We sell home fitness equipment and want a folding motorized treadmill for flats and small houses, where it is put away after each session. The maker is a fitness-equipment factory that works in steel tube and moulded plastic.

1. One user of up to 100 kg, walking or running. Either handrail must take 500 N at its end.
2. Top speed at least 14 km/h. Clear running surface at least 360 mm wide and 1,000 mm long.
3. It runs from an ordinary earthed 120 V, 15 A household socket and must be fit to certify to UL 1647. Fingers must not reach the drive.
4. If the user falls or drifts back, the belt must lose its drive, even when one electronic part has failed.
5. In use, no longer than 1,850 mm. Put away, it takes no more than 850 mm of floor length, stays up by itself, and rolls through an 810 mm doorway.
6. One person puts it away, lifting no more than 200 N.
7. Three slopes, set without tools, the steepest at least 3 degrees.
8. Total mass no more than 65 kg, so that two people can carry it upstairs.
9. Used indoors, with dust and dripping sweat.
10. 50,000 a year, at a factory cost of no more than 200 US dollars each.
11. The factory bends all round tube for one product on a single radius. Steelwork is painted before assembly, and nothing may be welded afterwards.

# The design

**What a running foot does to the machine**

A runner lands with about 2.5 times body weight: 100 × 9.81 × 2.5 = 2,450 N. The foot may land 150 mm off centre. With frame tubes 540 mm apart, one tube then takes (270 + 150) / 540 = 78%, or 1,910 N. This case sizes the deck. The stand is sized by 500 N on the end of a handrail.

**Getting 1.6 m of deck into 850 mm of floor**

Folding the console down on the deck leaves nearly 1,600 mm on the floor, so the deck itself must stand up. It swings between two uprights and latches at 70 degrees. The folded machine then reaches from the base's front bar to the deck's legs, about 730 mm.

The motor, at 6.6 kg with its flywheel, could drive the rear roller, but there it would add about 60 N to the lift. I estimate the lift at 140 N without it, so the whole limit would be gone. I put the motor 35 mm behind the pivot, where it adds under 2 N. A gas strut is then unnecessary for the lift. But a pull on the latch, even a child's, drops the deck, so it needs a damper that brakes only the fall. Its force, stroke, mounts and cost have still to be worked out.

The pivot is 127 mm above the floor. The motor compartment swings down as the deck rises, and its lower front corner, rounded to 62 mm, passes about 10 mm above the floor.

**A stand that goes through the door**

The base is a U of 44.45 × 2 mm tube in S355, open to the rear so that the deck lies between its legs. Base and handrails share one bend radius, 100 mm. Tubes 670 mm apart leave 25 mm between deck cover and upright. Across the wheel-bolt heads the machine measures 730 mm; the latch knob on the left makes it 764 mm.

The handrail load acts 523 mm behind the rear base bolt: 262 Nm. On the base tube's net section of about 1,500 mm³ at the bolt hole, that is 175 MPa. Welded sleeves carry the bolt preload past the tube's walls. The uprights are 70 × 38 × 2 mm tube, each held by two M10 bolts, so nothing is welded after painting.

**Frame tubes and pivots**

The side tubes are 38 × 25 × 2 mm. With 1,910 N at the cushion, 742 mm behind the pivot, and the rear leg standing at 1,310 mm on the steepest slope, the moment is 1,910 × 742 × 568 / 1,310 = 614 Nm. The section there, less a screw hole, is about 2,030 mm³, giving about 300 MPa. S235 would yield; S355 holds one footfall, but not years of them. The side tubes need a larger section, sized for fatigue, which adds to the lift. It has to be worked out together with the screw holes, the bracket welds and the room in the pan below.

At each pivot an M10 bolt clamps a sleeve to a 20 mm boss welded through the side tube, and the sleeve turns in the upright's walls. About 1,490 N on a 52 mm lever bends the boss to 107 MPa. That recurs at each step, so the boss's weld has to be sized for fatigue along with the side tube.

The front cross tube carries the motor, which turns at 6,300 rpm, or 105 Hz. A 25 mm square tube would put the motor's bending resonance between 65 and 140 Hz, depending on how stiffly its ends are held. A 40 mm tube moves that range to about 140 to 300 Hz.

**The board under the belt**

A 6 mm steel plate would weigh 31 kg and break the mass limit. An 18 mm birch plywood board of 566 × 1,170 mm weighs about 8 kg. Over its longest bay, 606 mm, the footfall gives 2,450 × 606 / 4 = 371 Nm, or 12 MPa if the full width works; at the rear edge I estimate 18 MPa. MDF would be cheaper, but it is sold to bear only about 20 MPa, and birch plywood is nearly twice as strong. The board's running face is sealed with phenolic resin against sweat and waxed for the belt. Two rubber cushions support the board between its bolts.

**Drive and belt**

Taking belt friction as 0.2, a 100 kg user at 4.4 m/s needs 0.2 × 981 × 4.4 = 860 W. A 1.1 kW, 90 V DC motor covers this. Rectified 120 V mains averages 108 V, so a chopper can feed the motor without a transformer.

At the motor's full 1.1 kW the machine would take 1,400 W and about 14 A. US wiring rules allow one plug-in appliance 12 A on a 15 A circuit, so the controller is to hold the mains current to 12 A. That leaves 1,100 × 12 / 14 = 940 W at the motor. A 100 kg user at 14 km/h needs 0.2 × 981 × 3.9 = 765 W, which leaves 175 W for losses in belts and bearings, so the controller does without power-factor correction.

A ribbed belt drives from 28 to 90 mm, turning the 42 mm roller at 1,960 rpm: about 16 km/h. Each roller's axle lies on open ledges and is held against the belt's pull by two M6 bolts. At the rear these give 12 mm of take-up and steer the belt.

**Stopping it, and keeping fingers out**

A magnetic key on a cord closes two reed switches, glued under its seat on either side of the steel keeper. One is to feed the motor relay, which stands on the controller board and breaks the mains ahead of the rectifier; the other is to feed the speed signal. Then a shorted transistor, a stuck relay or a stuck switch alone cannot keep the belt driven. With one switch for both, a switch that stuck closed would. The key lets go at about 5 N, before the clip slips from the clothes at about 9 N.

The hood stands 4 mm above the belt at the drive roller. A guard under the board narrows the way from below to 11 mm at most.

**Slope and latch by hand**

A powered lift would cost another motor and its control. Instead, forked nylon legs straddle the side tubes, and a 10 mm pin through one of three holes bears on the tube's underside. A strap under the tube keeps the leg from dropping when the deck is lifted.

A sprung 12 mm pin on the left upright reaches 17 mm under a plate on the folded deck. Its 26 mm stroke takes 7 to 25 N.

**Making 50,000 a year**

- Tubes are sawn or bent, drilled in jigs, welded and powder coated. Holes stay clear of bends.
- Brackets are stamped, each from one thickness of sheet.
- Console, hood, pan and foot rails are injection moulded, with walls mostly 3 mm thick, drafted sides and cored bosses.
- The board is routed and drilled, with no hole through the face under the belt.
- Axles are turned from bright bar.
- Motor, belts, bearings, breaker, relay, reed switches, display, keypad and fasteners are bought.

**Order of assembly**

Motor and controller go into the painted frame. The walking belt is slid over the board, the rollers are fed through it, and the set is lowered on to brackets and cushions. The motor belt goes over the free axle end before the axle bolts are fitted. Pan, hood, foot rails and legs follow. The uprights are bolted to the base, the deck is hung between them, and the console goes on already screwed to its handrails. The latch and the key come last.

**Check against the brief**

1. User: missed by the side tubes, which would tire at about 300 MPa in S355. The board's rear edge is estimated at 18 MPa, about half of what its birch plywood bears; it and the nylon legs are to be tested. Handrails: the tubes hold, with about 115 MPa at the wire hole against S235's 235, and 175 MPa in the base against S355's 355; the bolted joints are to be tested.
2. Speed: about 16 km/h by ratio; whether a 100 kg runner still gets 14 km/h on 12 A is to be tested. Surface: met, 406 × 1,150 mm.
3. Supply: the controller is to keep to the 12 A that US wiring rules allow, which makes the rated input 1,400 × 12 / 14 = 1,200 W; the limiting circuit is still to be drawn, and the limit is to be tested at full load. UL 1647 and finger access: to be tested.
4. Loss of drive: missed until the circuit is drawn. The parts are there to cover a failed transistor, relay or key switch; fault tests are to be done, and whether the key closes both switches past its steel keeper is to be tested.
5. Length in use: met, 1,670 mm. Folded: met, 730 mm. Doorway: met, 764 mm wide with the latch knob. Staying up: the latch holds the deck, and knocks are to be tested; missed when a child pulls the latch, as nothing yet brakes the fall.
6. Lift: estimated at 140 N with the side tubes as drawn; the larger ones may add no more than 60 N. To be tested. The effort of tipping the folded machine on to its wheels has still to be worked out.
7. Slopes: met, at 0.5, 2 and 3.4 degrees.
8. Mass: estimated at 55 kg as drawn; larger side tubes and damper may add no more than 10 kg. To be weighed.
9. Sweat and dust: to be tested. Hood and pan have open vents, so the bearings are sealed, 6202-2RS, and a lip that stands out 6 mm above the hood's vents sheds the sweat that runs down its front.
10. Cost: not costed, so the 200 dollars aren't shown; parts and labour must be priced before release. The hand-set legs and transformerless drive serve it; plywood, relay, larger side tubes and damper add to it.
11. One radius, and no welding after paint: met.

The model that follows doesn't have the larger side tubes, the damper or the controller's circuit, with its safety stop and current limit, yet, and all three hold up its release.

Some weak spots stay open. A hard footfall near the hood would bow an MDF board 10 mm or more. Plywood is over twice as stiff but may still bow about 5 mm, and whether the drive guard, 11 mm above the belt's return run in the middle, then stays off it is to be tested. The pivots turn without bushes; their wear is to be tested, and bushes must be added if they work loose. The heat sink is estimated to reach 89 °C in 50 °C air, and its thermostat opens at 100 °C; the temperature is to be measured at full load. The warp of console and hood is still to be settled in moulding.

design.py (build123d, millimetres) builds the pieces and their assembly, and ends with product, the parts list, where each made piece names the folder of its shop programs. Its other words: bodies: what moves as one, the first standing still; joins: how the copies of a body hold; joints: a tree, each at 0 in the pose drawn; after: joints that move first; holds_by: the pair that keeps a setting, or hand, or load; loose: taken away before the rest moves; stops: copies that meet at the end of a range; couples: gears, screws, belts and cables; springs: their two ends; cables: drawn only; order: each copy with the way it comes from, and how far; show: about six seconds of the product at work; comes_out: pulls right out; slack: loose by nature, but captive; carries: the load of its use; yearly: how many are made in a year; spec: the ratings, loads, sizes and flows of such a product. Part 1 of 3:

FILE: design.py
"""Folding motorized treadmill: a tubular stand with a console, and a deck that swings up between its uprights."""
from collections import namedtuple
from functools import cache
from math import acos, asin, atan2, cos, degrees, hypot, radians, sin, sqrt, tan

from build123d import *


SIDES = (1, -1)  # right, left
WALL = 3  # of the large mouldings
PILOT, CLEAR = 3.4, 4.6  # for the 4.2 tapping screws
WELL_D = 10  # counterbore for their heads
WELD_FIT = 0.25  # of a hole round what is welded into it

# Stand: y runs forward from the deck's pivot, z up from the floor
TUBE_D, TUBE_WALL, BASE_WALL, BEND_R = 44.45, 1.5, 2, 100
TUBE_R = TUBE_D / 2
TRACK = 335  # from the middle to base tubes, uprights and handrails
BASE_Z, BASE_FRONT, BASE_REAR = 37, 168, -480
FOOT_L, FOOT_W, FOOT_H, FOOT_SEAT = 36, 32, 22, 11.5
FOOT_Y, FRONT_FOOT_X = (-400, -90), 180  # front feet
WHEEL_D, WHEEL_W, WHEEL_Y, WHEEL_Z = 50, 26, -512, 27
HOUSING_T, HOUSING_FRONT, HOUSING_STEP, HOUSING_LOW, HOUSING_BOLTS = 2.5, -360, -410, 15, (-370, -430)
HOUSING_REAR = WHEEL_Y - 12
PIVOT_Z, LEAN = 127, 12
UPRIGHT_W, UPRIGHT_D, UPRIGHT_WALL, COPE = 38, 70, 2, 13
NUT_PLATE_Z, NUT_PLATE_T, TAB_W, BASE_BOLTS = 60, 5, 12, (-2, 28)
TOP_BOLT_REAR, TOP_BOLTS_SIDE, GROMMET_AT = 927, (957, 932), -17  # up the upright from the pivot
BRACKET_T, BRACKET_LOW, BRACKET_FRONT, BRACKET_PLAY = 4, 912, 18, 0.3
RAIL_Z, KNEE_Y, GRIP_END, SLOPE, SLOPE_END = 1042, -283, -525, 35, 420
POSTS, WIRE_IN, WIRE_OUT, BOND_AT = (145, 270, 395), 75, 112, 205  # up the handrail's slope
POST_D, POST_PILOT, GROMMET_HOLE, CONNECTOR_AT = 12, 4.6, 20, 860
SPACER_D, PIVOT_PLAY = 38, 0.5
SLEEVE_D, SLEEVE_WALL, SLEEVE_HOLE, BASE_SLEEVE_Z = 16, 2.5, 16.5, 14  # round the bolts of base and pivot
BOSS_D, BOSS_L, BOSS_THREAD, BOSS_END = 20, 63, 20, TRACK - UPRIGHT_W / 2 - PIVOT_PLAY
SLEEVE_L = UPRIGHT_W + PIVOT_PLAY + 1

# Latch: x along its pin, from the middle of the left upright
LATCH_AT, LATCH_OFF, LATCH_HALF, LATCH_SCREWS, LATCH_STROKE = 620, 23, 22, 27, 26
PIN_D, PIN_TIP, PIN_TAIL, COLLAR_D, COLLAR_T = 12, 66, -48, 24, 4
SPRING_WIRE, SPRING_D, SPRING_FREE = 1.3, 22, 47
SPRING_L = 2 * LATCH_HALF - WALL - COLLAR_T
KNOB_D, KNOB_L, KNOB_BORE, KNOB_GRIP = 42, 42, 11.9, -PIN_TAIL - LATCH_HALF

# Console: y runs up the slope from the handrails' knee, z stands square on it
CROWN_R, CROWN_Z, SKIRT = 2000, 68, 20
CONSOLE_HALF, NEAR_EDGE, FAR_EDGE = 358, (78, 104), (436, 470)  # edges: at the sides, in the middle
BAY_HALF, BLOCK_HALF, BAR_W, WINDOW_TOP = 297, 108, 36, 198
LEDGE_Y, LEDGE_W, LEDGE_Z = 303, 11, (52, 86)
TRAY_FOLD = (383, -28)
BOOK_Z, KEY_BLOCK_Z, RIB_PITCH, RIB_H = 55, 63, 10.4, 1.8
KEY_Y, KEY_D, DISPLAY_Y, DISPLAY_Z, PULSE_AT = 166, 32, 270, 62, (202, 228)
KEYPAD_Y, KEYPAD_SIZE, KEYPAD_T = 224, (200, 24), 0.6
LCD_Z, LCD_HOLES = DISPLAY_Z - WALL - 8, [(x, DISPLAY_Y + y) for x in (-57.5, 57.5) for y in (-18.5, 18.5)]
PANEL_SIZE, PANEL_Y, PANEL_Z = (130, 90), 197, 46  # console board
PANEL_HOLES = [(x, y) for x in (-59, 59) for y in (-36, 10)]
BACK_DEPTH, BACK_SCREWS = 14, [(x, 275) for x in (-250, -110, 110, 250)] + [(-85, 168), (85, 168)]
BAR_SCREWS = (-270, -90, 90, 270)
KEY_MAGNET, KEEPER_D, KEEPER_T, KEEPER_COVER = (12, 3), 16, 2, 1.4  # they hold the key with 5 N
KEY_SWITCH, KEY_SWITCH_X = (20, 6, 4), 20  # reed switches under the key's seat, one on either side of the keeper
CLIP_AT, CLIP_HOLE, CLIP_T, CLIP_WINDOW, TONGUE_W = (0, -230, 1052), 15, 3, (-9, 15), 11

# Deck: y forward and z up from its pivot
INCLINE = 0.5
FRAME_X, FRAME_W, FRAME_H, FRAME_WALL, FRAME_Z, FRAME_FRONT = 270, 25, 38, 2, -5, 100
FRAME_IN, FRAME_OUT = FRAME_X - FRAME_W / 2, FRAME_X + FRAME_W / 2
FRAME_LOW, FRAME_TOP = FRAME_Z - FRAME_H / 2, FRAME_Z + FRAME_H / 2
CROSS_Y, CROSS_HALF, PAN_SCREW_X = (-167.5, 60), 278, 200
CROSS_W = (FRAME_W, 40)
PLATFORM_Z, PLATFORM_T, PLATFORM_HALF, PLATFORM_REAR, PLATFORM_FRONT = 40, 18, 283, -1384, -214
DECK_TOP, PLATFORM_R, PLATFORM_CHAMFER = PLATFORM_Z + PLATFORM_T, 6, 3
SUPPORT_Y, SUPPORT_BOLT_X, SUPPORT_W, SUPPORT_T, ROLLER_BRACKET_T = (-1348, -285), 238, 32, 3, 2.5
ROLLER_D, ROLLER_WALL, ROLLER_HALF, ROLLER_Z, DRIVE_Y, IDLER_Y = 42, 5, 245, 37.5, -165, -1424
BEARING_BORE, BEARING_D, BEARING_W = 15, 35, 11  # 6202
SEAT_FIT, END_PLAY = 0.012, 0.3  # the turning ring is tight in its tube (M7), the standing one slides on its axle (g6)
AXLE_D, AXLE_HALF, SLOT_START, TAKE_UP = 19, 282, 20, 12
GROOVE_D, GROOVE_W = 14.3, 1.1  # for DIN 471 circlips
FRAME_REAR = IDLER_Y - SLOT_START - TAKE_UP
BELT_W, BELT_T, GUIDE_Y = 406, 1.5, -440
RAIL_IN, RAIL_OUT, RAIL_TOP, RAIL_SKIRT, RAIL_REAR, RAIL_FRONT, RAIL_NOSE_R = 212, 290, 78, 42, -1478, -365, 40
LIP_IN, LIP_DROP, LIP_FRONT = 184, 6, -1372
TREAD_START, TREAD_PITCH, TREADS, TREAD_GROOVE, TREAD_OUT = -1279, 18, 50, 6, 280
RAIL_SCREWS, HOOD_SCREW = [(224, -1364), (266, -1364), (245, -1050), (245, -720)], (245, -385)
CUSHION_Y, CUSHION_L, CUSHION_X, CUSHION_Z = -742, 64, 291, (10, 81)
HOOD_FRONT, HOOD_CREST, HOOD_NOSE_Z, SEAM_Z = 110, (-100, 119), 85, 16
HOOD_LIP_Z, HOOD_LIP_HALF = 64, BELT_W / 2 + 5
SCOOP_HALF, SCOOP_Y, SCOOP_R, HOOD_SCREW_Z = 216, -188, 650, 34
PAN_REAR, PAN_LOW, PAN_GROMMET = -237, -90, (5, -58)
SWITCH_X, CORD_X, INLET_Z = 150, 205, -5
INLET_Y = HOOD_FRONT - 1
CORD_Y, CORD_R, NICHE_X = 86, 30, (CORD_X - 15, CORD_X + 25)  # the cord turns aside in a niche, clear of the floor when the deck is folded
BUSH_HOLE, BUSH_FLATS, BUSH_HEAD, BUSH_TAIL, CORD_D = 15.9, 14.3, 8, 12, 9.2
LEG_Y, LEG_HEAD_R, LEG_TOE_R, LEG_TOE_Y, LEG_CHEEK, LEG_WEB = -1210, 22, 18, -46, 4.5, 4
LEG_RETURN, LEG_SWING = -3, 51
LEG_PIN_D = 10
PIN_SLOT, PIN_KEEPER_T, PIN_KEEPER_STRAP, PIN_KEEPER_X = 10.6, 3, 5, FRAME_X - 4
LEG_HOLES = [(-48, -FRAME_H / 2 - LEG_PIN_D / 2), (-52, -56), (-46, -91)]
LEG_HALF = FRAME_W / 2 + 0.5 + LEG_CHEEK
LATCH_PLATE_T = 4

# Drive and controller: 6300 rpm x 28 / 90 on the roller gives 16 km/h
PULLEY_D, PULLEY_W, NOSE_D, MAGNET_R, REED_GAP = 90, 22, 28, 33, 3
PULLEY_SHUT_OFF = 1.5  # bare tube beyond the pulley, on which its mould closes
PULLEY_X = PULLEY_SHUT_OFF + PULLEY_W / 2 - ROLLER_HALF
V_PITCH, V_DEPTH, V_RIBS = 2.34, 2, 6  # section PJ, ISO 9982
MOTOR_X, MOTOR_Y, MOTOR_Z, MOTOR_D, MOTOR_L, MOTOR_PAD, MOTOR_BOLTS = -103, -35, 15, 82, 170, 44, 25
CRADLE_HALF, CRADLE_T, CRADLE_PIVOT, CRADLE_ARM, CRADLE_PLAY = 50, 4, (67.5, 48), 50, 0.6
REED_Y, REED_SCREW = DRIVE_Y + sqrt(MAGNET_R**2 - (ROLLER_Z - FRAME_TOP - 4) ** 2), 9
REED_LEAD_D, REED_BEND, TIE_W, TIE_T, TIE_X = 1.5, 5, 4.8, 1.3, (-240, 10)  # two ties keep the reed switch's leads from pulley, belt and flywheel
TRAY_X, TRAY_T, TRAY_FLANGE, TRAY_SCREW_X = (30, 240), 1.5, 12, (50, 222)
TRAY_TOP = FRAME_LOW + TRAY_T
PCB_T, CONTROL_SIZE, CONTROL_AT, STANDOFF_H = 1.6, (120, 160), (110, -40), 8.5
CONTROL_HOLES = [(x, y) for x in (-54, 54) for y in (-74, 74)]
CONTROL_Z = TRAY_TOP + STANDOFF_H
SINK_X, SINK_HALF, SINK_H, SINK_T = 170.5, 76, 90, 5
FINS, FIN_PITCH, FIN_H, FIN_T = 16, 10, 40, 2
HARNESS_CLIP = (226, 12)
EARTH_STUDS, EARTH_LUG_T = ((-5, 29), (-25, 29)), 2  # one for the cord's earth alone, one for the leads to motor and stand
CONTROL_TERMINALS = {"live": (10, 70), "neutral": (19.5, 70), "motor +": (33, -14), "motor -": (42.5, -14), "harness": (-54, -30), "reed": (-54, -55)}
PANEL_TERMINALS = {"harness": (56, 28), "display": (-40, 39), "keypad": (24, 39), "pulse": (45, 16)}
Package = namedtuple("Package", "width thick height hole_z lead_at leads lead_w lead_t drill pad")  # lead_at: from its back; pad: the insulation behind a live tab
GBJ = Package(30, 4.6, 20, 11, 2.7, (-12.5, -5, 2.5, 12.5), 1, 0.7, 1.6, 0)
TO247 = Package(16, 5, 21, 14.5, 2.4, (5.45, 0, -5.45), 1.2, 0.6, 1.6, 0.25)
TO220 = Package(10, 4.5, 15.5, 12.7, 2.6, (2.54, -2.54), 0.8, 0.5, 1.1, 0)
POWER_PARTS = {"Bridge rectifier": (40, GBJ), "Freewheel diode": (0, TO247), "Power transistor": (-30, TO247), "Sink thermostat": (-60, TO220)}  # along the controller's edge
PACKAGE_LIFT, LEAD_SETBACK = 10, 6  # their leads are cranked away from the earthed sink
LEAD_X = SINK_X - CONTROL_AT[0] - LEAD_SETBACK

DECK = Pos(0, 0, PIVOT_Z) * Rot(INCLINE, 0, 0)
UPRIGHT = Pos(0, 0, PIVOT_Z) * Rot(LEAN, 0, 0)
CONSOLE = Pos(0, KNEE_Y, RAIL_Z) * Rot(SLOPE, 0, 0)
LATCH = UPRIGHT * Pos(-TRACK, -UPRIGHT_D / 2 - LATCH_OFF, LATCH_AT) * Rot(90, 0, 0)
LATCH_REACH = hypot(LATCH_AT, UPRIGHT_D / 2 + LATCH_OFF)
FOLDED = 90 - LEAN + INCLINE - degrees(acos(LATCH_AT / LATCH_REACH) + asin((PLATFORM_Z - LATCH_PLATE_T - PIN_D / 2) / LATCH_REACH))


def run(height, angle=1):
    """How far a face that leans by angle moves over its height."""
    return height * tan(radians(angle))


def point(place, *p):
    return (place * Pos(*p)).position


def heading(place, *way):
    return point(place, *way) - place.position


def facing(p, way=(0, 0, 1)):
    """A place at p whose z points along way."""
    return Plane(origin=p, z_dir=way).location


def outline(points):
    """A polygon; a third number rounds that corner."""
    with BuildSketch() as sketch:
        Polygon(*[p[:2] for p in points], align=None)
        for x, y, r in (p for p in points if len(p) > 2):
            fillet(sketch.vertices().sort_by_distance((x, y, 0))[0], r)
    return sketch.sketch


def mirrored(half):
    return [*half, *[(-p[0], *p[1:]) for p in reversed(half)]]


def prism(plane, shape, start, end, taper=0):
    with BuildPart() as part:
        with BuildSketch(plane.offset(start)):
            add(outline(shape) if isinstance(shape, list) else shape)
        extrude(amount=end - start, taper=taper)
    return part.part


def along_x(shape, start, end, taper=0):
    return prism(Plane.YZ, shape, start, end, taper)


def along_y(shape, start, end):
    return prism(Plane.XZ, shape, -start, -end)


def along_z(shape, start, end, taper=0):
    return prism(Plane.XY, shape, start, end, taper)


def rect(u0, u1, v0, v1, r=0):
    return [(u, v, r) if r else (u, v) for u, v in ((u0, v0), (u1, v0), (u1, v1), (u0, v1))]


def block(x0, x1, y0, y1, z0, z1):
    return Solid.make_box(x1 - x0, y1 - y0, z1 - z0, Plane((x0, y0, z0)))


def rod(d, start, end, draft=0):
    """A round bar that narrows by draft degrees from start to end."""
    way = Vector(end) - Vector(start)
    plane = Plane(origin=start, z_dir=way)
    return Solid.make_cone(d / 2, d / 2 - run(way.length, draft), way.length, plane) if draft else Solid.make_cylinder(d / 2, way.length, plane)


def post(d, at, start, end, draft=0):
    return rod(d, (*at, start), (*at, end), draft)


def turned(profile):
    with BuildPart() as part:
        with BuildSketch(Plane.XZ):
            add(outline(profile))
        revolve(axis=Axis.Z)
    return part.part


def bent_tube(wall, *corners):
    with BuildPart() as tube:
        with BuildLine() as path:
            FilletPolyline(*corners, radius=BEND_R)
        with BuildSketch(Plane(origin=corners[0], z_dir=Vector(corners[1]) - Vector(corners[0]))):
            Circle(TUBE_R)
            Circle(TUBE_R - wall, mode=Mode.SUBTRACT)
        sweep(path=path.wire())
    return tube.part


def box_section(w, h, wall):
    with BuildSketch() as section:
        RectangleRounded(w, h, 2 * wall)
        RectangleRounded(w - 2 * wall, h - 2 * wall, wall, mode=Mode.SUBTRACT)
    return section.sketch


def angle_section(u, v, t):
    """Bent sheet with its outer corner at the origin and legs of u and v, both signed."""
    a, b = t * u / abs(u), t * v / abs(v)
    return [(0, 0, 2 * t), (u, 0), (u, b), (a, b, t), (a, v), (0, v)]


def channel_section(half, leg, t):
    return mirrored([(half, 0, 2 * t), (half, leg), (half - t, leg), (half - t, t, t)])


# ---------------------------------------------------------------- stand

FEET = [(s * TRACK, y) for y in FOOT_Y for s in SIDES] + [(s * FRONT_FOOT_X, BASE_FRONT) for s in SIDES]
BASE_HOLES = [(s * TRACK, y, d) for s in SIDES for ys, d in ((BASE_BOLTS, SLEEVE_D + WELD_FIT), (HOUSING_BOLTS, 6.6)) for y in ys]


def make_base():
    with BuildPart() as base:
        add(bent_tube(BASE_WALL, (TRACK, BASE_REAR), (TRACK, BASE_FRONT), (-TRACK, BASE_FRONT), (-TRACK, BASE_REAR)))
        add([post(d, (x, y), -TUBE_D, TUBE_D) for x, y, d in BASE_HOLES], mode=Mode.SUBTRACT)
        add([post(PILOT, at, -TUBE_D, 0) for at in FEET], mode=Mode.SUBTRACT)
    return base.part


def make_base_sleeve():
    """Welded into both walls of the base, it bears the bolt's preload up to the nut plate and keeps the tube round."""
    return make_ring(SLEEVE_D - 2 * SLEEVE_WALL, SLEEVE_D, NUT_PLATE_Z - BASE_SLEEVE_Z)


def make_base_foot():
    w, l = FOOT_W / 2, FOOT_L / 2
    with BuildPart() as foot:
        add(along_z(rect(-w, w, -l, l, 5), 0, FOOT_H, 1.5))
        add(along_z(rect(WALL - w, w - WALL, WALL - l, l - WALL, 2), WALL, FOOT_H + 1, -1), mode=Mode.SUBTRACT)
        add(post(WELL_D + 5, (0, 0), 1, FOOT_H, 1))
        add(post(WELL_D + 0.4, (0, 0), 0, FOOT_SEAT, 1), mode=Mode.SUBTRACT)
        Hole(CLEAR / 2)
        add(rod(TUBE_D, (0, -FOOT_L, BASE_Z), (0, FOOT_L, BASE_Z)), mode=Mode.SUBTRACT)  # saddle
    return foot.part


def housing_side():
    low, rear, front, step = HOUSING_LOW - BASE_Z, HOUSING_REAR - WHEEL_Y, HOUSING_FRONT - WHEEL_Y, HOUSING_STEP - WHEEL_Y
    return [(rear, TUBE_D), (rear, low, 10), (step - 20, low, 8), (step, -2, 8), (front, -2), (front, TUBE_D)]


def make_wheel_housing():
    r = TUBE_R + HOUSING_T
    with BuildPart() as housing:
        with BuildSketch(Plane.XZ):
            with Locations((0, -TUBE_D)):
                SlotCenterToCenter(2 * TUBE_D, 2 * r, rotation=90)
                SlotCenterToCenter(2 * TUBE_D, TUBE_D, rotation=90, mode=Mode.SUBTRACT)
        extrude(amount=200, both=True)
        add(along_x(housing_side(), -TUBE_D, TUBE_D), mode=Mode.INTERSECT)
        add(rod(10.5, (-TUBE_D, 0, WHEEL_Z - BASE_Z), (TUBE_D, 0, WHEEL_Z - BASE_Z)), mode=Mode.SUBTRACT)
        add([post(6.6, (0, y - WHEEL_Y), 0, TUBE_D) for y in HOUSING_BOLTS], mode=Mode.SUBTRACT)
    return housing.part


def make_wheel():
    r, w, hub = WHEEL_D / 2, WHEEL_W / 2, TUBE_R - 0.4
    with BuildPart() as wheel:
        add(turned([(5.2, 0), (5.4, hub), (8.2, hub), (8.6, 1.5), (r - 4.2, 1.5), (r - 3.8, w), (r - 0.6, w, 2), (r, 0)]))
        mirror(about=Plane.XY)
    return wheel.part


def on_upright(place, *p):
    return point(UPRIGHT.inverse() * place, *p)


BASE_AXIS = [on_upright(Pos(), 0, y, BASE_Z) for y in (-60, 90)]
HANDRAIL_AXIS = [on_upright(CONSOLE, 0, y, 0) for y in (10, 180)]
FOOT_CUT = (BASE_Z + COPE - PIVOT_Z) / cos(radians(LEAN))
HEAD_MITRE = SLOPE - LEAN
HEAD_CUT = HANDRAIL_AXIS[0].Z - run(HANDRAIL_AXIS[0].Y, HEAD_MITRE) - COPE / cos(radians(HEAD_MITRE))
NOTCH_TOP = (NUT_PLATE_Z + NUT_PLATE_T - PIVOT_Z) / cos(radians(LEAN)) + run(UPRIGHT_D / 2, LEAN) + 0.2


def upright_holes(side):
    """Diameter, mouth and end of each hole."""
    w, d = UPRIGHT_W / 2, UPRIGHT_D / 2
    rear = [(9, TOP_BOLT_REAR)] + ([(GROMMET_HOLE, GROMMET_AT)] if side > 0 else [(3.8, LATCH_AT + s * LATCH_SCREWS) for s in SIDES])
    return [(SLEEVE_HOLE, (w, 0, 0), (-w, 0, 0)), *[(9, (-side * w, 0, z), (0, 0, z)) for z in TOP_BOLTS_SIDE], *[(size, (0, -d, z), (0, -d + 12, z)) for size, z in rear]]


def make_upright(side):
    d = UPRIGHT_D
    with BuildPart() as upright:
        add(along_z(box_section(UPRIGHT_W, d, UPRIGHT_WALL), FOOT_CUT - d, HEAD_CUT + d))
        ends = [(-d, FOOT_CUT + run(d, LEAN)), (d, FOOT_CUT - run(d, LEAN)), (d, HEAD_CUT + run(d, HEAD_MITRE)), (-d, HEAD_CUT - run(d, HEAD_MITRE))]
        add(along_x(ends, -d, d), mode=Mode.INTERSECT)
        add([rod(TUBE_D, *BASE_AXIS), rod(TUBE_D, *HANDRAIL_AXIS)], mode=Mode.SUBTRACT)  # copes
        add(along_y(rect(-TAB_W / 2 - 0.2, TAB_W / 2 + 0.2, FOOT_CUT - d, NOTCH_TOP), -d, -d / 3), mode=Mode.SUBTRACT)
        add([rod(*hole) for hole in upright_holes(side)], mode=Mode.SUBTRACT)
    return upright.part


def make_left_upright():
    return make_upright(-1)


def make_right_upright():
    return make_upright(1)


def make_nut_plate():
    w, rear, front = UPRIGHT_W / 2 - UPRIGHT_WALL - 0.3, BASE_BOLTS[0] - 14, BASE_BOLTS[1] + 14
    with BuildPart() as plate:
        add(along_z(mirrored([(TAB_W / 2, rear - 6), (TAB_W / 2, rear), (w, rear, 3), (w, front, 3)]), 0, NUT_PLATE_T))
        with Locations(*[(0, y) for y in BASE_BOLTS]):
            Hole(11 / 2)
    return plate.part


HANDRAIL_HOLES = [(d, s, way) for s in POSTS for d, way in ((POST_D + 0.5, 1), (6, -1))] + [(GROMMET_HOLE, WIRE_IN, -1), (GROMMET_HOLE, WIRE_OUT, 1), (PILOT, BOND_AT, 1)]

def make_handrail():
    grip = KNEE_Y - GRIP_END
    with BuildPart() as rail:
        add(bent_tube(TUBE_WALL, (0, -grip * cos(radians(SLOPE)), grip * sin(radians(SLOPE))), (0, 0, 0), (0, SLOPE_END, 0)))
        add([post(d, (0, s), 0, way * TUBE_D) for d, s, way in HANDRAIL_HOLES], mode=Mode.SUBTRACT)
    return rail.part


BRACKET_HALF, BRACKET_REAR = UPRIGHT_W / 2 - UPRIGHT_WALL - BRACKET_PLAY, UPRIGHT_WALL - UPRIGHT_D / 2
BRACKET_HOLES = [((0, BRACKET_REAR, TOP_BOLT_REAR), (0, BRACKET_REAR + 12, TOP_BOLT_REAR))] + [((s * BRACKET_HALF, 0, z), (0, 0, z)) for s in SIDES for z in TOP_BOLTS_SIDE]


def handrail_bracket_blank():
    web = HEAD_CUT + run(BRACKET_REAR, HEAD_MITRE) + 2
    side = [(BRACKET_REAR, BRACKET_LOW), (BRACKET_FRONT, BRACKET_LOW, 6), (BRACKET_FRONT, HEAD_CUT + run(BRACKET_FRONT, HEAD_MITRE)), (BRACKET_REAR + 2 * BRACKET_T, web), (BRACKET_REAR, web)]
    with BuildPart() as bracket:
        with Locations((0, BRACKET_REAR, 0)):
            add(along_z(channel_section(BRACKET_HALF, UPRIGHT_D, BRACKET_T), BRACKET_LOW, HEAD_CUT + UPRIGHT_D))
        add(along_x(side, -UPRIGHT_W, UPRIGHT_W), mode=Mode.INTERSECT)
    return bracket.part

def make_handrail_bracket():
    with BuildPart() as bracket:
        add(handrail_bracket_blank())
        add(rod(TUBE_D, *HANDRAIL_AXIS), mode=Mode.SUBTRACT)
        add([rod(9, *ends) for ends in BRACKET_HOLES], mode=Mode.SUBTRACT)
    return bracket.part


SPACER_L = TRACK - UPRIGHT_W / 2 - FRAME_OUT - 2 * PIVOT_PLAY


def make_frame_spacer():
    r, bore, l = SPACER_D / 2, BOSS_D / 2 + 0.2, SPACER_L
    return turned([(bore, 0), (r, 0), (r - 0.5, l), (r - 3.2, l), (r - 3.6, WALL), (bore + 2.6, WALL), (bore + 2.4, 12), (bore + 0.15, 12)])


def make_pivot_boss():
    """Welded through both walls of the side tube; it reaches out to the upright, and is tapped M10 at its inner end."""
    r, bore = BOSS_D / 2, 10.5 / 2
    return turned([(5, 0), (r, 0), (r, BOSS_L), (bore + 0.75, BOSS_L), (bore, BOSS_L - 0.75), (bore, BOSS_THREAD), (5, BOSS_THREAD)])


def make_pivot_sleeve():
    """The pivot bolt clamps it to the end of the frame's boss, and it turns in the upright."""
    return make_ring(SLEEVE_D - 2 * SLEEVE_WALL, SLEEVE_D, SLEEVE_L)


# ---------------------------------------------------------------- latch

BARREL_R, LATCH_FOOT, LATCH_WELL = 16, LATCH_SCREWS + 9, 11


def latch_bell(inset):
    """The housing's skin; its z = 0 is the pin's axis."""
    foot, low, half = LATCH_FOOT - inset, -LATCH_OFF, LATCH_HALF - inset
    side = [(foot, low - inset), (foot - 0.3, low + 8 - inset, 3.5 - inset), (BARREL_R + 2 - inset, low + 14 - inset, 10 + inset), (BARREL_R - 1 - inset, 2)]
    with BuildPart() as bell:
        add(along_x(mirrored(side), -LATCH_HALF, LATCH_HALF))
        add(along_y(mirrored([(half - 1.5, low - inset), (half - 2, 2)]), -foot, foot), mode=Mode.INTERSECT)
    return bell.part


def latch_bore():
    """Room for collar and spring, round a sleeve that guides the pin and ends its stroke."""
    seat, stop = WALL - LATCH_HALF, LATCH_HALF - COLLAR_T - LATCH_STROKE
    r, mouth = COLLAR_D / 2 + 0.2, COLLAR_D / 2 + 0.6
    return Rot(0, 90, 0) * turned([(0, -LATCH_HALF), (PIN_D / 2 + 0.15, -LATCH_HALF), (PIN_D / 2 + 0.3, stop), (8.7, stop), (8.9, seat), (r, seat), (mouth, LATCH_HALF), (0, LATCH_HALF)])


def make_latch_housing():
    with BuildPart() as housing:
        add(latch_bell(0))
        add(latch_bell(WALL - 0.5), mode=Mode.SUBTRACT)
        add(rod(2 * BARREL_R, (-LATCH_HALF, 0, 0), (LATCH_HALF, 0, 0)))
        add(latch_bore(), mode=Mode.SUBTRACT)
        for y in (-LATCH_SCREWS, LATCH_SCREWS):
            add(post(LATCH_WELL + 4, (0, y), 0, -LATCH_OFF, 0.5) & latch_bell(1.2))
            add(post(LATCH_WELL, (0, y), 0, WALL - LATCH_OFF, 1), mode=Mode.SUBTRACT)
            add(post(5.2, (0, y), 0, -LATCH_OFF), mode=Mode.SUBTRACT)
    return housing.part


def make_latch_pin():
    r, collar = PIN_D / 2, LATCH_HALF - COLLAR_T
    return turned([(0, PIN_TAIL), (r - 1, PIN_TAIL), (r, PIN_TAIL + 1), (r, collar), (COLLAR_D / 2, collar, 0.5), (COLLAR_D / 2, LATCH_HALF, 0.5), (r, LATCH_HALF), (r, PIN_TIP, 4), (0, PIN_TIP)])


def make_latch_knob():
    r, l, grip, bore = KNOB_D / 2, KNOB_L, KNOB_GRIP, KNOB_BORE / 2
    outside = [(bore, 0), (15, 0), (15.3, 11), (16.5, 11), (16.8, 17), (r - 1.5, 27), (r - 1.3, 33), (r - 0.2, 33), (r, l)]
    inside = [(r - 3, l), (r - 4.4, 28), (13.6, 17.5), (12.4, WALL), (9.4, WALL), (8.8, grip), (bore, grip)]
    return turned(outside + inside)


def make_latch_spring():
    return turned(rect(SPRING_D / 2 - SPRING_WIRE, SPRING_D / 2, 0, SPRING_L))


LATCH_PLATE_SCREWS = [(-243, -23), (-243, 23)]


def make_latch_plate():
    with BuildPart() as plate:
        add(along_z(rect(-286, -232, -34, 34, 5), 0, -LATCH_PLATE_T, 2))
        for y in (-12, 12):
            add(along_z(rect(-283, -235, y - 1.3, y + 1.3), 1 - LATCH_PLATE_T, -LATCH_PLATE_T - 6, 2))  # ribs that cradle the pin
        with Locations(*LATCH_PLATE_SCREWS):
            Hole(CLEAR / 2)
    return plate.part


# ---------------------------------------------------------------- console

def crown_z(x, depth=0):
    return CROWN_Z - CROWN_R + sqrt((CROWN_R - depth) ** 2 - x**2)


def crown(depth):
    """All that lies under the console's arched top, from depth down."""
    x = CONSOLE_HALF + 70
    with BuildSketch() as section:
        with BuildLine():
            ThreePointArc((-x, crown_z(x, depth)), (0, crown_z(0, depth)), (x, crown_z(x, depth)))
            Polyline((x, crown_z(x, depth)), (x, -120), (-x, -120), (-x, crown_z(x, depth)))
        make_face()
    return along_y(section.sketch, 0, FAR_EDGE[1] + 70)


def bowed(half, near, far, r):
    """A plan whose near and far edges are arcs, each given at the sides and in the middle."""
    with BuildSketch() as plan:
        with BuildLine():
            for side, middle in (near, far):
                if side == middle:
                    Line((-half, side), (half, side))
                else:
                    ThreePointArc((-half, side), (0, middle), (half, side))
            for x in (-half, half):
                Line((x, near[0]), (x, far[0]))
        make_face()
        fillet(plan.vertices(), r)
    return plan.sketch


def near_edge(x, shift=0):
    """The console's near edge at x: at the sides, and in the middle."""
    sag = NEAR_EDGE[1] - NEAR_EDGE[0]
    return NEAR_EDGE[1] - sag * (x / CONSOLE_HALF) ** 2 + shift, NEAR_EDGE[1] + shift


def console_body(inset):
    half = CONSOLE_HALF - inset
    with BuildPart() as body:
        add(along_z(bowed(half, near_edge(half, inset), [y - inset for y in FAR_EDGE], 12 - inset), 0, CROWN_Z + 10, 2))
        add(crown(inset), mode=Mode.INTERSECT)
        fillet(max(body.faces().filter_by(GeomType.CYLINDER), key=lambda f: f.area).edges(), 7 - inset)
    return body.part


def centre_block(top, grow):
    return along_y(mirrored([(BLOCK_HALF - grow, top - grow), (BLOCK_HALF - grow + run(top + 50, 2), -50)]), 0, FAR_EDGE[1] + 50)


def window_room(grow):
    """The two windows behind the grab bar, and the shallow bay for the key between them."""
    half, axis = BAY_HALF + grow, CROWN_Z - CROWN_R
    with BuildPart() as room:
        with BuildSketch(Plane.YZ):
            back = WINDOW_TOP + 1.2 * grow
            Polygon((0, CROWN_Z + 10), (back + 7, CROWN_Z + 10), (back - 21, CROWN_Z - 30), (0, CROWN_Z - 30), align=None)
        revolve(axis=Axis((0, 0, axis), (0, 1, 0)))
        add(along_z(bowed(half, near_edge(half, BAR_W - grow), [LEDGE_Y] * 2, 3 + grow), CROWN_Z + 5, 0, 2), mode=Mode.INTERSECT)
        add(centre_block(KEY_BLOCK_Z, grow), mode=Mode.SUBTRACT)
    return room.part


def tray_room(grow):
    """The two trays, with a level floor and an upright back, and the book rest between them."""
    half, front, (y, z) = BAY_HALF + grow, LEDGE_Y + LEDGE_W / 2 + 1 - grow, TRAY_FOLD
    y, z = y + grow * (cos(radians(SLOPE)) - sin(radians(SLOPE))), z - grow * (cos(radians(SLOPE)) + sin(radians(SLOPE)))
    top = CROWN_Z + 5
    with BuildPart() as room:
        add(along_z(rect(-half, half, front, FAR_EDGE[1] + 20), top, -40, 2))
        add(along_x([(y, z, 10 + grow), (y + run(top + 5 - z, SLOPE), top + 5), (y - run(top + 5 - z, 90 - SLOPE), top + 5)], -half - 5, half + 5), mode=Mode.INTERSECT)
        fillet([e for e in room.edges() if abs(e.center().X) > half - 10 and e.center().Z < top - 1 and e.center().Y > front + 8], 7 + grow)
        add(centre_block(BOOK_Z, grow), mode=Mode.SUBTRACT)
    return room.part


def ledge(inset):
    half, w, (end, middle) = BAY_HALF - inset, LEDGE_W / 2 - inset, LEDGE_Z
    with BuildPart() as bar:
        with BuildSketch(Plane.XZ.offset(-LEDGE_Y)):
            with BuildLine():
                ThreePointArc((-half, end - inset), (0, middle - inset), (half, end - inset))
                Polyline((half, end - inset), (half + 1, 25), (-half - 1, 25), (-half, end - inset))
            make_face()
        extrude(amount=LEDGE_W, both=True)
        add(along_x([(LEDGE_Y - w, 25), (LEDGE_Y + w, 25), (LEDGE_Y + w - 1, middle + 1), (LEDGE_Y - w + 1, middle + 1)], -CONSOLE_HALF, CONSOLE_HALF), mode=Mode.INTERSECT)
    return bar.part


def display_room(grow):
    return along_z(rect(-65 - grow, 65 + grow, DISPLAY_Y - 21 - grow, DISPLAY_Y + 21 + grow, 2 + grow), CROWN_Z + 1, DISPLAY_Z - grow, 3)


def ribs(first, count, z):
    with BuildSketch() as section:
        with Locations(*[(first + k * RIB_PITCH, z + RIB_H - 7) for k in range(count)]):
            Circle(7)
        add(outline(rect(0, FAR_EDGE[1], z - 0.5, z + RIB_H + 1)), mode=Mode.INTERSECT)
    return along_x(section.sketch, 0.5 - BLOCK_HALF, BLOCK_HALF - 0.5)


def bar_screw(x):
    return x, near_edge(x, BAR_W / 2)[0]


def console_bosses():
    """Place, foot, outside and pilot of each screw boss."""
    posts = [((s * TRACK, y), TUBE_WALL - TUBE_R, POST_D, POST_PILOT) for s in SIDES for y in POSTS]  # through the handrail, to its lower wall
    covers = [(at, crown_z(at[0], SKIRT - 2), 9, PILOT) for at in BACK_SCREWS + [bar_screw(x) for x in BAR_SCREWS]]
    boards = [(at, LCD_Z, 6, 2.3) for at in LCD_HOLES] + [((x, PANEL_Y + y), PANEL_Z + PCB_T, 6.5, 2.3) for x, y in PANEL_HOLES]
    return posts + covers + boards


def console_roof(x, y):
    """Height of the console's outer face over a boss."""
    if abs(x) < BLOCK_HALF and near_edge(x, BAR_W)[0] < y < WINDOW_TOP:
        return KEY_BLOCK_Z
    return DISPLAY_Z if abs(x) < 65 and abs(y - DISPLAY_Y) < 21 else crown_z(x)


def handrail_room(d=TUBE_D):
    return [rod(d, (s * TRACK, 0, 0), (s * TRACK, FAR_EDGE[1] + 70, 0)) for s in SIDES]


def post_seats():
    """What is cut from the posts' ends, so that they fit the handrail's bore."""
    return [block(s * TRACK - POST_D, s * TRACK + POST_D, 1, FAR_EDGE[1], -TUBE_D, 0) - bore for s, bore in zip(SIDES, handrail_room(TUBE_D - 2 * TUBE_WALL))]


def keypad_film(z0, z1, grow=0):
    w, h = KEYPAD_SIZE[0] / 2 + grow, KEYPAD_SIZE[1] / 2 + grow
    return (along_z(rect(-w, w, KEYPAD_Y - h, KEYPAD_Y + h, 3), 50, CROWN_Z + 5) & crown(z0)) - crown(z1)


def make_console():
    skin, below, key = crown(WALL / 2), crown(SKIRT), (0, KEY_Y)
    with BuildPart() as console:
        add(console_body(0))
        add(console_body(WALL), mode=Mode.SUBTRACT)
        add(window_room(WALL) & skin)
        add(below, mode=Mode.SUBTRACT)
        add([tray_room(WALL) & skin, display_room(WALL) & skin, ledge(0) - skin])
        add([window_room(0), tray_room(0), display_room(0), ledge(WALL - 0.5) - crown(WALL + 0.01)], mode=Mode.SUBTRACT)
        add([ribs(LEDGE_Y + 14, 12, BOOK_Z), ribs(KEY_Y - 2 * RIB_PITCH + 1, 5, KEY_BLOCK_Z)])
        add(post(KEY_D + 7, key, KEY_BLOCK_Z - 1, KEY_BLOCK_Z + 3.5, 2))  # key seat
        add(post(KEY_D + 1, key, KEY_BLOCK_Z + 4, KEY_BLOCK_Z, 2), mode=Mode.SUBTRACT)
        add(post(KEEPER_D + 0.4, key, KEY_BLOCK_Z - WALL, KEY_BLOCK_Z - KEEPER_COVER), mode=Mode.SUBTRACT)  # for the key's keeper
        add(along_z(rect(-52, 52, DISPLAY_Y - 14, DISPLAY_Y + 14), 50, CROWN_Z), mode=Mode.SUBTRACT)
        add(along_z(rect(PULSE_AT[0] - 7.15, PULSE_AT[0] + 7.15, PULSE_AT[1] - 4.65, PULSE_AT[1] + 4.65), 40, CROWN_Z), mode=Mode.SUBTRACT)
        add([keypad_film(-1, KEYPAD_T, 0.2), along_z(rect(72, 88, KEYPAD_Y - 2, KEYPAD_Y + 2), 50, CROWN_Z)], mode=Mode.SUBTRACT)
        add(handrail_room(), mode=Mode.SUBTRACT)
        add([post(d, at, console_roof(*at) - 2, foot, 0.6) for at, foot, d, _ in console_bosses()])
        add([post(pilot + 0.1, at, foot, console_roof(*at) - 2.4, 0.5) for at, foot, _, pilot in console_bosses()], mode=Mode.SUBTRACT)
        add(post_seats(), mode=Mode.SUBTRACT)
    return console.part


COVER_WALL = 2.5


def screw_wells(places, floor):
    """Bosses, counterbores and holes of a cover under the console; floor gives its outer face."""
    seat = {at: crown_z(at[0], SKIRT - 2) for at in places}
    bosses = [post(WELL_D + 5.5, at, floor(at[0]) + 1.5, z, 1) for at, z in seat.items()]
    wells = [post(WELL_D + 0.5, at, floor(at[0]) - 2, z - COVER_WALL, 1) for at, z in seat.items()]
    return bosses, wells, [post(CLEAR, at, z - 5, z) for at, z in seat.items()]


def back_body(inset):
    half, tongue, near, mid, far = BAY_HALF - 10 - inset, BLOCK_HALF - 1 - inset, NEAR_EDGE[1] + BAR_W + 1 + inset, WINDOW_TOP - 11 + inset, LEDGE_Y + 2 - inset
    plan = mirrored([(tongue, near, 6 - inset), (tongue, mid, 4 + inset), (half, mid, 6 - inset), (half, far, 6 - inset)])
    return along_z(plan, CROWN_Z - SKIRT + 2, 0, 2) - crown(SKIRT + BACK_DEPTH - inset)


def make_console_back():
    bosses, wells, holes = screw_wells(BACK_SCREWS, lambda x: crown_z(x, SKIRT + BACK_DEPTH))
    with BuildPart() as back:
        add(back_body(0) & crown(SKIRT))
        add(back_body(COVER_WALL), mode=Mode.SUBTRACT)
        add(bosses)
        add(wells + holes, mode=Mode.SUBTRACT)
    return back.part


BAR_DEPTH = 8


def crossbar_body(inset):
    half = BAY_HALF + 8 - inset
    plan = bowed(half, near_edge(half, 1 + inset), near_edge(half, BAR_W - 0.5 - inset), 6 - inset)
    return along_z(plan, CROWN_Z - SKIRT + 2, 0, 2) - crown(SKIRT + BAR_DEPTH - inset)


def make_crossbar():
    bosses, wells, holes = screw_wells([bar_screw(x) for x in BAR_SCREWS], lambda x: crown_z(x, SKIRT + BAR_DEPTH))
    with BuildPart() as bar:
        add(crossbar_body(0) & crown(SKIRT))
        add(crossbar_body(COVER_WALL), mode=Mode.SUBTRACT)
        add(bosses)
        add(wells + holes, mode=Mode.SUBTRACT)
    return bar.part


def circuit_board(size, holes):
    with BuildPart() as board:
        Box(*size, PCB_T, align=(Align.CENTER, Align.CENTER, Align.MIN))
        with Locations(*holes):
            Hole(3.2 / 2)
    return board.part


def make_console_board():
    return circuit_board(PANEL_SIZE, PANEL_HOLES)


KEY_EYE_Z = 10


def make_key():
    r, seat, depth = KEY_D / 2, KEY_MAGNET[0] / 2 + 0.1, KEY_MAGNET[1]
    with BuildPart() as key:
        add(turned([(0, depth), (seat, depth), (seat, 0), (seat + 1.9, 0), (seat + 2, 2.4), (r - 2.6, 2.4), (r - 2.5, 0), (r, 0), (r - 0.3, 7, 1), (r - 2.6, 7, 1), (r - 2.9, 4.6), (0, 4.6)]))
        add(along_y(mirrored([(1.6, 4), (1.3, 14, 1)]), -r, r) & along_x(mirrored([(r - 2, 4), (r - 5, 14, 6)]), -r, r))  # grip
        add(rod(2.5, (-r, 0, KEY_EYE_Z), (r, 0, KEY_EYE_Z)), mode=Mode.SUBTRACT)
    return key.part


def make_key_keeper():
    with BuildPart() as keeper:
        Cylinder(KEEPER_D / 2, KEEPER_T, align=(Align.CENTER, Align.CENTER, Align.MIN))
    return keeper.part


def clip_jaw():
    """The tongue's underside: a throat for the cloth, two teeth that dip into the window, and a flared tip."""
    root, end = CLIP_WINDOW
    return [(root + 0.1, CLIP_T + 2), (7, CLIP_T - 0.1), (7.2, CLIP_T - 1), (9, CLIP_T - 0.4), (9.2, CLIP_T - 1.3), (end - 0.5, CLIP_T + 2.1)]


def make_clip():
    """A frame, and a sprung tongue over its window that pinches a waistband with 18 N."""
    (root, end), w, back = CLIP_WINDOW, TONGUE_W / 2, CLIP_T + 4.4
    top = [(end - 0.6, back - 0.4), (9, CLIP_T + 2), (root, back), (root - 3, back, 2), (root - 3.2, 1), (root, 1), (root, CLIP_T)]
    with BuildPart() as clip:
        add(along_z(rect(-11, 11, -18, 18, 1.5), 0, CLIP_T))
        add(along_z(rect(-w - 1.5, w + 1.5, root, end, 0.5), 0, CLIP_T), mode=Mode.SUBTRACT)
        add(along_x(clip_jaw() + top, -w, w) & along_y(mirrored([(w, 0), (w - run(back + 1), back + 1)]), -18, 18))
        for k in range(3):  # thumb ribs
            add(along_z(rect(0.5 - w, w - 0.5, 9.2 + 1.8 * k, 10.2 + 1.8 * k), CLIP_T + 1 + 0.8 * k, CLIP_T + 3 + 0.7 * k))
        with Locations((0, -CLIP_HOLE)):
            Hole(1.25)
    return clip.part


# ---------------------------------------------------------------- deck frame

SIDE_TUBE_HOLES = [(BOSS_D + WELD_FIT, (-FRAME_W / 2, 0, -FRAME_Z), (FRAME_W / 2, 0, -FRAME_Z)), (8.5, (-FRAME_W / 2, LEG_Y, 0), (FRAME_W / 2, LEG_Y, 0))]
SIDE_TUBE_HOLES += [(PILOT, (0, y, FRAME_H / 2), (0, y, FRAME_H / 4)) for y in (CUSHION_Y, REED_Y + REED_SCREW)]


def cross_tube_holes(w):
    return [(PILOT, (x, 0, way * w / 2), (x, 0, 0)) for xs, way in ((TRAY_SCREW_X, 1), ((-PAN_SCREW_X, PAN_SCREW_X), -1)) for x in xs]


def make_side_tube():
    with BuildPart() as tube:
        add(along_y(box_section(FRAME_W, FRAME_H, FRAME_WALL), FRAME_REAR, FRAME_FRONT))
        add([rod(*hole) for hole in SIDE_TUBE_HOLES], mode=Mode.SUBTRACT)
    return tube.part


def make_cross_tube(w=CROSS_W[0]):
    with BuildPart() as tube:
        add(along_x(box_section(w, w, FRAME_WALL), -CROSS_HALF, CROSS_HALF))
        add([rod(*hole) for hole in cross_tube_holes(w)], mode=Mode.SUBTRACT)
    return tube.part


def make_front_cross_tube():
    return make_cross_tube(CROSS_W[1])


def make_platform_bracket():
    """A channel, back up; its flanges stand on the side tube and reach down its inner face."""
    top, tip, heel = FRAME_TOP - PLATFORM_Z, -30, FRAME_W - 4
    side = [(tip, 0), (heel, 0), (heel, top), (0, top, 3), (0, top - 20), (-6, top - 20, 3), (tip, -10, 3)]
    with BuildPart() as bracket:
        add(along_x([(y, -z, *r) for y, z, *r in channel_section(SUPPORT_W / 2, 50, SUPPORT_T)], tip, heel))
        add(along_y(side, -SUPPORT_W, SUPPORT_W), mode=Mode.INTERSECT)
        with Locations((SUPPORT_BOLT_X - FRAME_IN, 0)):
            Hole(6.6 / 2)
    return bracket.part

def make_roller_bracket():
    """A channel on end: the axle lies on its open ledges, and its back takes the head of the adjusting bolt."""
    low, ledge, top, length, t = FRAME_TOP - ROLLER_Z, -BEARING_BORE / 2, 13, SLOT_START + TAKE_UP + 12, ROLLER_BRACKET_T
    side = [(0, low), (length, low), (length, ledge, 2), (12, ledge, 3), (12, top, 2), (0, top)]
    with BuildPart() as bracket:
        add(along_z(channel_section(FRAME_W / 2 - 0.5, length, t), low, top))
        add(along_x(side, -FRAME_W, FRAME_W), mode=Mode.INTERSECT)
        add(rod(6.6, (0, 0, 0), (0, t, 0)), mode=Mode.SUBTRACT)
    return bracket.part


def make_pin_keeper():
    """A strap on edge under the side tube. The incline pin passes between the two from any of its holes, so the leg cannot drop back."""
    front, rear = (-sqrt(y**2 + z**2 - LEG_HOLES[0][1] ** 2) + way * PIN_SLOT / 2 for (y, z), way in ((LEG_HOLES[0], 1), (LEG_HOLES[-1], -1)))
    slot, strap = PIN_SLOT, PIN_KEEPER_STRAP
    with BuildPart() as keeper:
        with BuildSketch():
            add(outline([(rear - strap - 2, 0), (rear - strap, -slot - strap, 9), (front + strap, -slot - strap, 9), (front + strap + 2, 0)]))
            add(outline([(rear, 1), (rear, -slot, 5), (front, -slot, 5), (front, 1)]), mode=Mode.SUBTRACT)
        extrude(amount=PIN_KEEPER_T)
    return keeper.part

def make_motor_lug():
    (y, z), half = CRADLE_PIVOT, 14
    with BuildPart() as lug:
        add(along_z([(-half, FRAME_LOW - z), (half, FRAME_LOW - z), (half, half, half - 1), (-half, half, half - 1)], 0, CRADLE_T))
        with Locations((0, 0), (0, -CRADLE_ARM)):
            Hole(8.5 / 2)
    return lug.part


def make_motor_bracket():
    y, z = CRADLE_PIVOT[0] - MOTOR_Y - MOTOR_PAD, CRADLE_PIVOT[1] - MOTOR_Z
    swing = CenterArc((y, z), CRADLE_ARM, -100, 20)
    with BuildPart() as bracket:
        add(along_z(channel_section(CRADLE_HALF, y + 30, CRADLE_T), -50, 50))
        add(along_x([(0, z - CRADLE_ARM - 14), (y + 24, z - CRADLE_ARM - 14, 10), (y + 24, z - 30, 10), (y + 13, z + 14, 10), (0, z + 14)], -CRADLE_HALF, CRADLE_HALF), mode=Mode.INTERSECT)
        with BuildSketch(Plane.YZ):
            with Locations((y, z)):
                Circle(8.5 / 2)
            SlotArc(swing, 8.5)  # swung in it, the motor tightens its belt
        extrude(amount=CRADLE_HALF, both=True, mode=Mode.SUBTRACT)
        add([rod(9, (s * MOTOR_BOLTS, 0, 0), (s * MOTOR_BOLTS, CRADLE_T, 0)) for s in SIDES], mode=Mode.SUBTRACT)
    return bracket.part


HOOD_CLIP_T, HOOD_CLIP_H = 2, 30
HOOD_CLIP_Y = HOOD_FRONT - WALL - run(FRAME_TOP + HOOD_CLIP_H - SEAM_Z)


def make_hood_clip():
    with BuildPart() as clip:
        add(along_x(angle_section(-28, HOOD_CLIP_H, HOOD_CLIP_T), -8, 8))
        add(rod(PILOT, (0, 0, HOOD_SCREW_Z - FRAME_TOP), (0, -HOOD_CLIP_T, HOOD_SCREW_Z - FRAME_TOP)), mode=Mode.SUBTRACT)
    return clip.part


GUIDE_X, GUIDE_T, GUIDE_SCREWS = BELT_W / 2 + 4, 2, [(20, -14), (20, 14)]


def make_belt_guide():
    with BuildPart() as guide:
        add(along_y(angle_section(30, -32, GUIDE_T), -24, 24))
        with Locations(*GUIDE_SCREWS):
            Hole(CLEAR / 2)
    return guide.part


GUARD_Y, GUARD_SCREWS = PLATFORM_FRONT - 16, [(x, -16) for x in (-180, 0, 180)]
GUARD_W, GUARD_DROP, GUARD_ARCH = 26, 21.5, 9


def make_drive_guard():  # keeps fingers from pulley and roller
    """It bows with the platform at each step; its edge is arched between the platform's bolts, and so stays off the belt's return run."""
    low, tip = -GUARD_DROP, run(GUARD_DROP)
    section = [(0, 0), (-GUARD_W, 0), (run(WALL) - GUARD_W, -WALL), (-WALL, -WALL, WALL / 2), (tip - WALL, low), (-tip, low)]
    with BuildPart() as guard:
        add(along_x(section, -CROSS_HALF, CROSS_HALF))
        add(along_y(mirrored([(CROSS_HALF, 0), (CROSS_HALF - tip, low)]), -GUARD_W, 0), mode=Mode.INTERSECT)
        with BuildSketch(Plane.XZ):
            with BuildLine():
                arch = ThreePointArc((-SUPPORT_BOLT_X, low), (0, low + GUARD_ARCH), (SUPPORT_BOLT_X, low))
                Line(arch @ 1, arch @ 0)
            make_face()
        extrude(amount=WALL, mode=Mode.SUBTRACT)
        with Locations(*GUARD_SCREWS):
            Hole(CLEAR / 2)
    return guard.part


# ---------------------------------------------------------------- platform and rollers

PLATFORM_BOLTS = [(s * SUPPORT_BOLT_X, y) for y in SUPPORT_Y for s in SIDES]
TOP_PILOTS = [(s * x, y) for x, y in [*RAIL_SCREWS, HOOD_SCREW] for s in SIDES]
GUIDE_PILOTS = [(s * (GUIDE_X + x), GUIDE_Y + y) for s in SIDES for x, y in GUIDE_SCREWS] + [(x, GUARD_Y + y) for x, y in GUARD_SCREWS]
LATCH_PILOTS = [(x, y - LATCH_REACH) for x, y in LATCH_PLATE_SCREWS]
WOOD_PILOT, PILOT_DEPTH, CSK_D = 3, 15, 13.4


def make_platform():
    c = PLATFORM_CHAMFER
    with BuildPart() as platform:
        add(along_z(rect(-PLATFORM_HALF, PLATFORM_HALF, PLATFORM_REAR, PLATFORM_FRONT, PLATFORM_R), 0, PLATFORM_T))
        with Locations(*[(x, y, PLATFORM_T) for x, y in PLATFORM_BOLTS]):
            CounterSinkHole(6.6 / 2, CSK_D / 2, counter_sink_angle=90)
        with Locations(*TOP_PILOTS):
            Hole(WOOD_PILOT / 2)
        add([post(WOOD_PILOT, at, 0, PILOT_DEPTH) for at in GUIDE_PILOTS + LATCH_PILOTS], mode=Mode.SUBTRACT)  # blind, under the running face
        add(along_x([(PLATFORM_FRONT - c, PLATFORM_T), (PLATFORM_FRONT, PLATFORM_T - c), (PLATFORM_FRONT, PLATFORM_T)], -PLATFORM_HALF, PLATFORM_HALF), mode=Mode.SUBTRACT)  # the belt runs on here
    return platform.part


def make_roller_tube():
    r, seat, end = ROLLER_D / 2, (BEARING_D - SEAT_FIT) / 2, ROLLER_HALF
    half = [(r, end - 0.5), (r - 0.5, end), (seat + 0.5, end), (seat, end - 0.5), (seat, end - BEARING_W), (r - ROLLER_WALL, end - BEARING_W)]
    return turned(half + [(x, -z) for x, z in reversed(half)])


AXLE_SHOULDER, CIRCLIP_AT = ROLLER_HALF - BEARING_W - END_PLAY, ROLLER_HALF + END_PLAY


def make_axle():
    r, shoulder = (BEARING_BORE - SEAT_FIT) / 2, AXLE_SHOULDER
    groove = [(r, CIRCLIP_AT + GROOVE_W), (GROOVE_D / 2, CIRCLIP_AT + GROOVE_W), (GROOVE_D / 2, CIRCLIP_AT), (r, CIRCLIP_AT)]
    half = [(0, AXLE_HALF), (r - 1, AXLE_HALF), (r, AXLE_HALF - 1), *groove, (r, shoulder), (AXLE_D / 2, shoulder)]
    with BuildPart() as axle:
        add(turned(half + [(x, -z) for x, z in reversed(half)]))
        add([rod(6, (0, -r, s * FRAME_X), (0, r, s * FRAME_X)) for s in SIDES], mode=Mode.SUBTRACT)  # M6
    return axle.part


def v_grooves(r):
    """The ribbed belt's face on a pulley of radius r, as radius and place along the axis."""
    flank, points = run(V_DEPTH, 20), []
    for k in range(V_RIBS):
        z = (k - (V_RIBS - 1) / 2) * V_PITCH
        points += [(r, z - 0.2 - flank), (r - V_DEPTH, z - 0.2), (r - V_DEPTH, z + 0.2), (r, z + 0.2 + flank)]
    return points


MAGNET_D, MAGNET_T = 8, 3


def make_pulley():
    r, w, bore = PULLEY_D / 2, PULLEY_W / 2, ROLLER_D / 2
    with BuildPart() as pulley:
        add(turned([(bore, -w), (r, -w), *v_grooves(r), (r, w), (r - 4, w), (r - 4.4, 4.2 - w), (bore + 4.2, 4.2 - w), (bore + 3.8, w), (bore, w)]))
        add(post(MAGNET_D + 0.2, (MAGNET_R, 0), -w, MAGNET_T - w), mode=Mode.SUBTRACT)
    return pulley.part
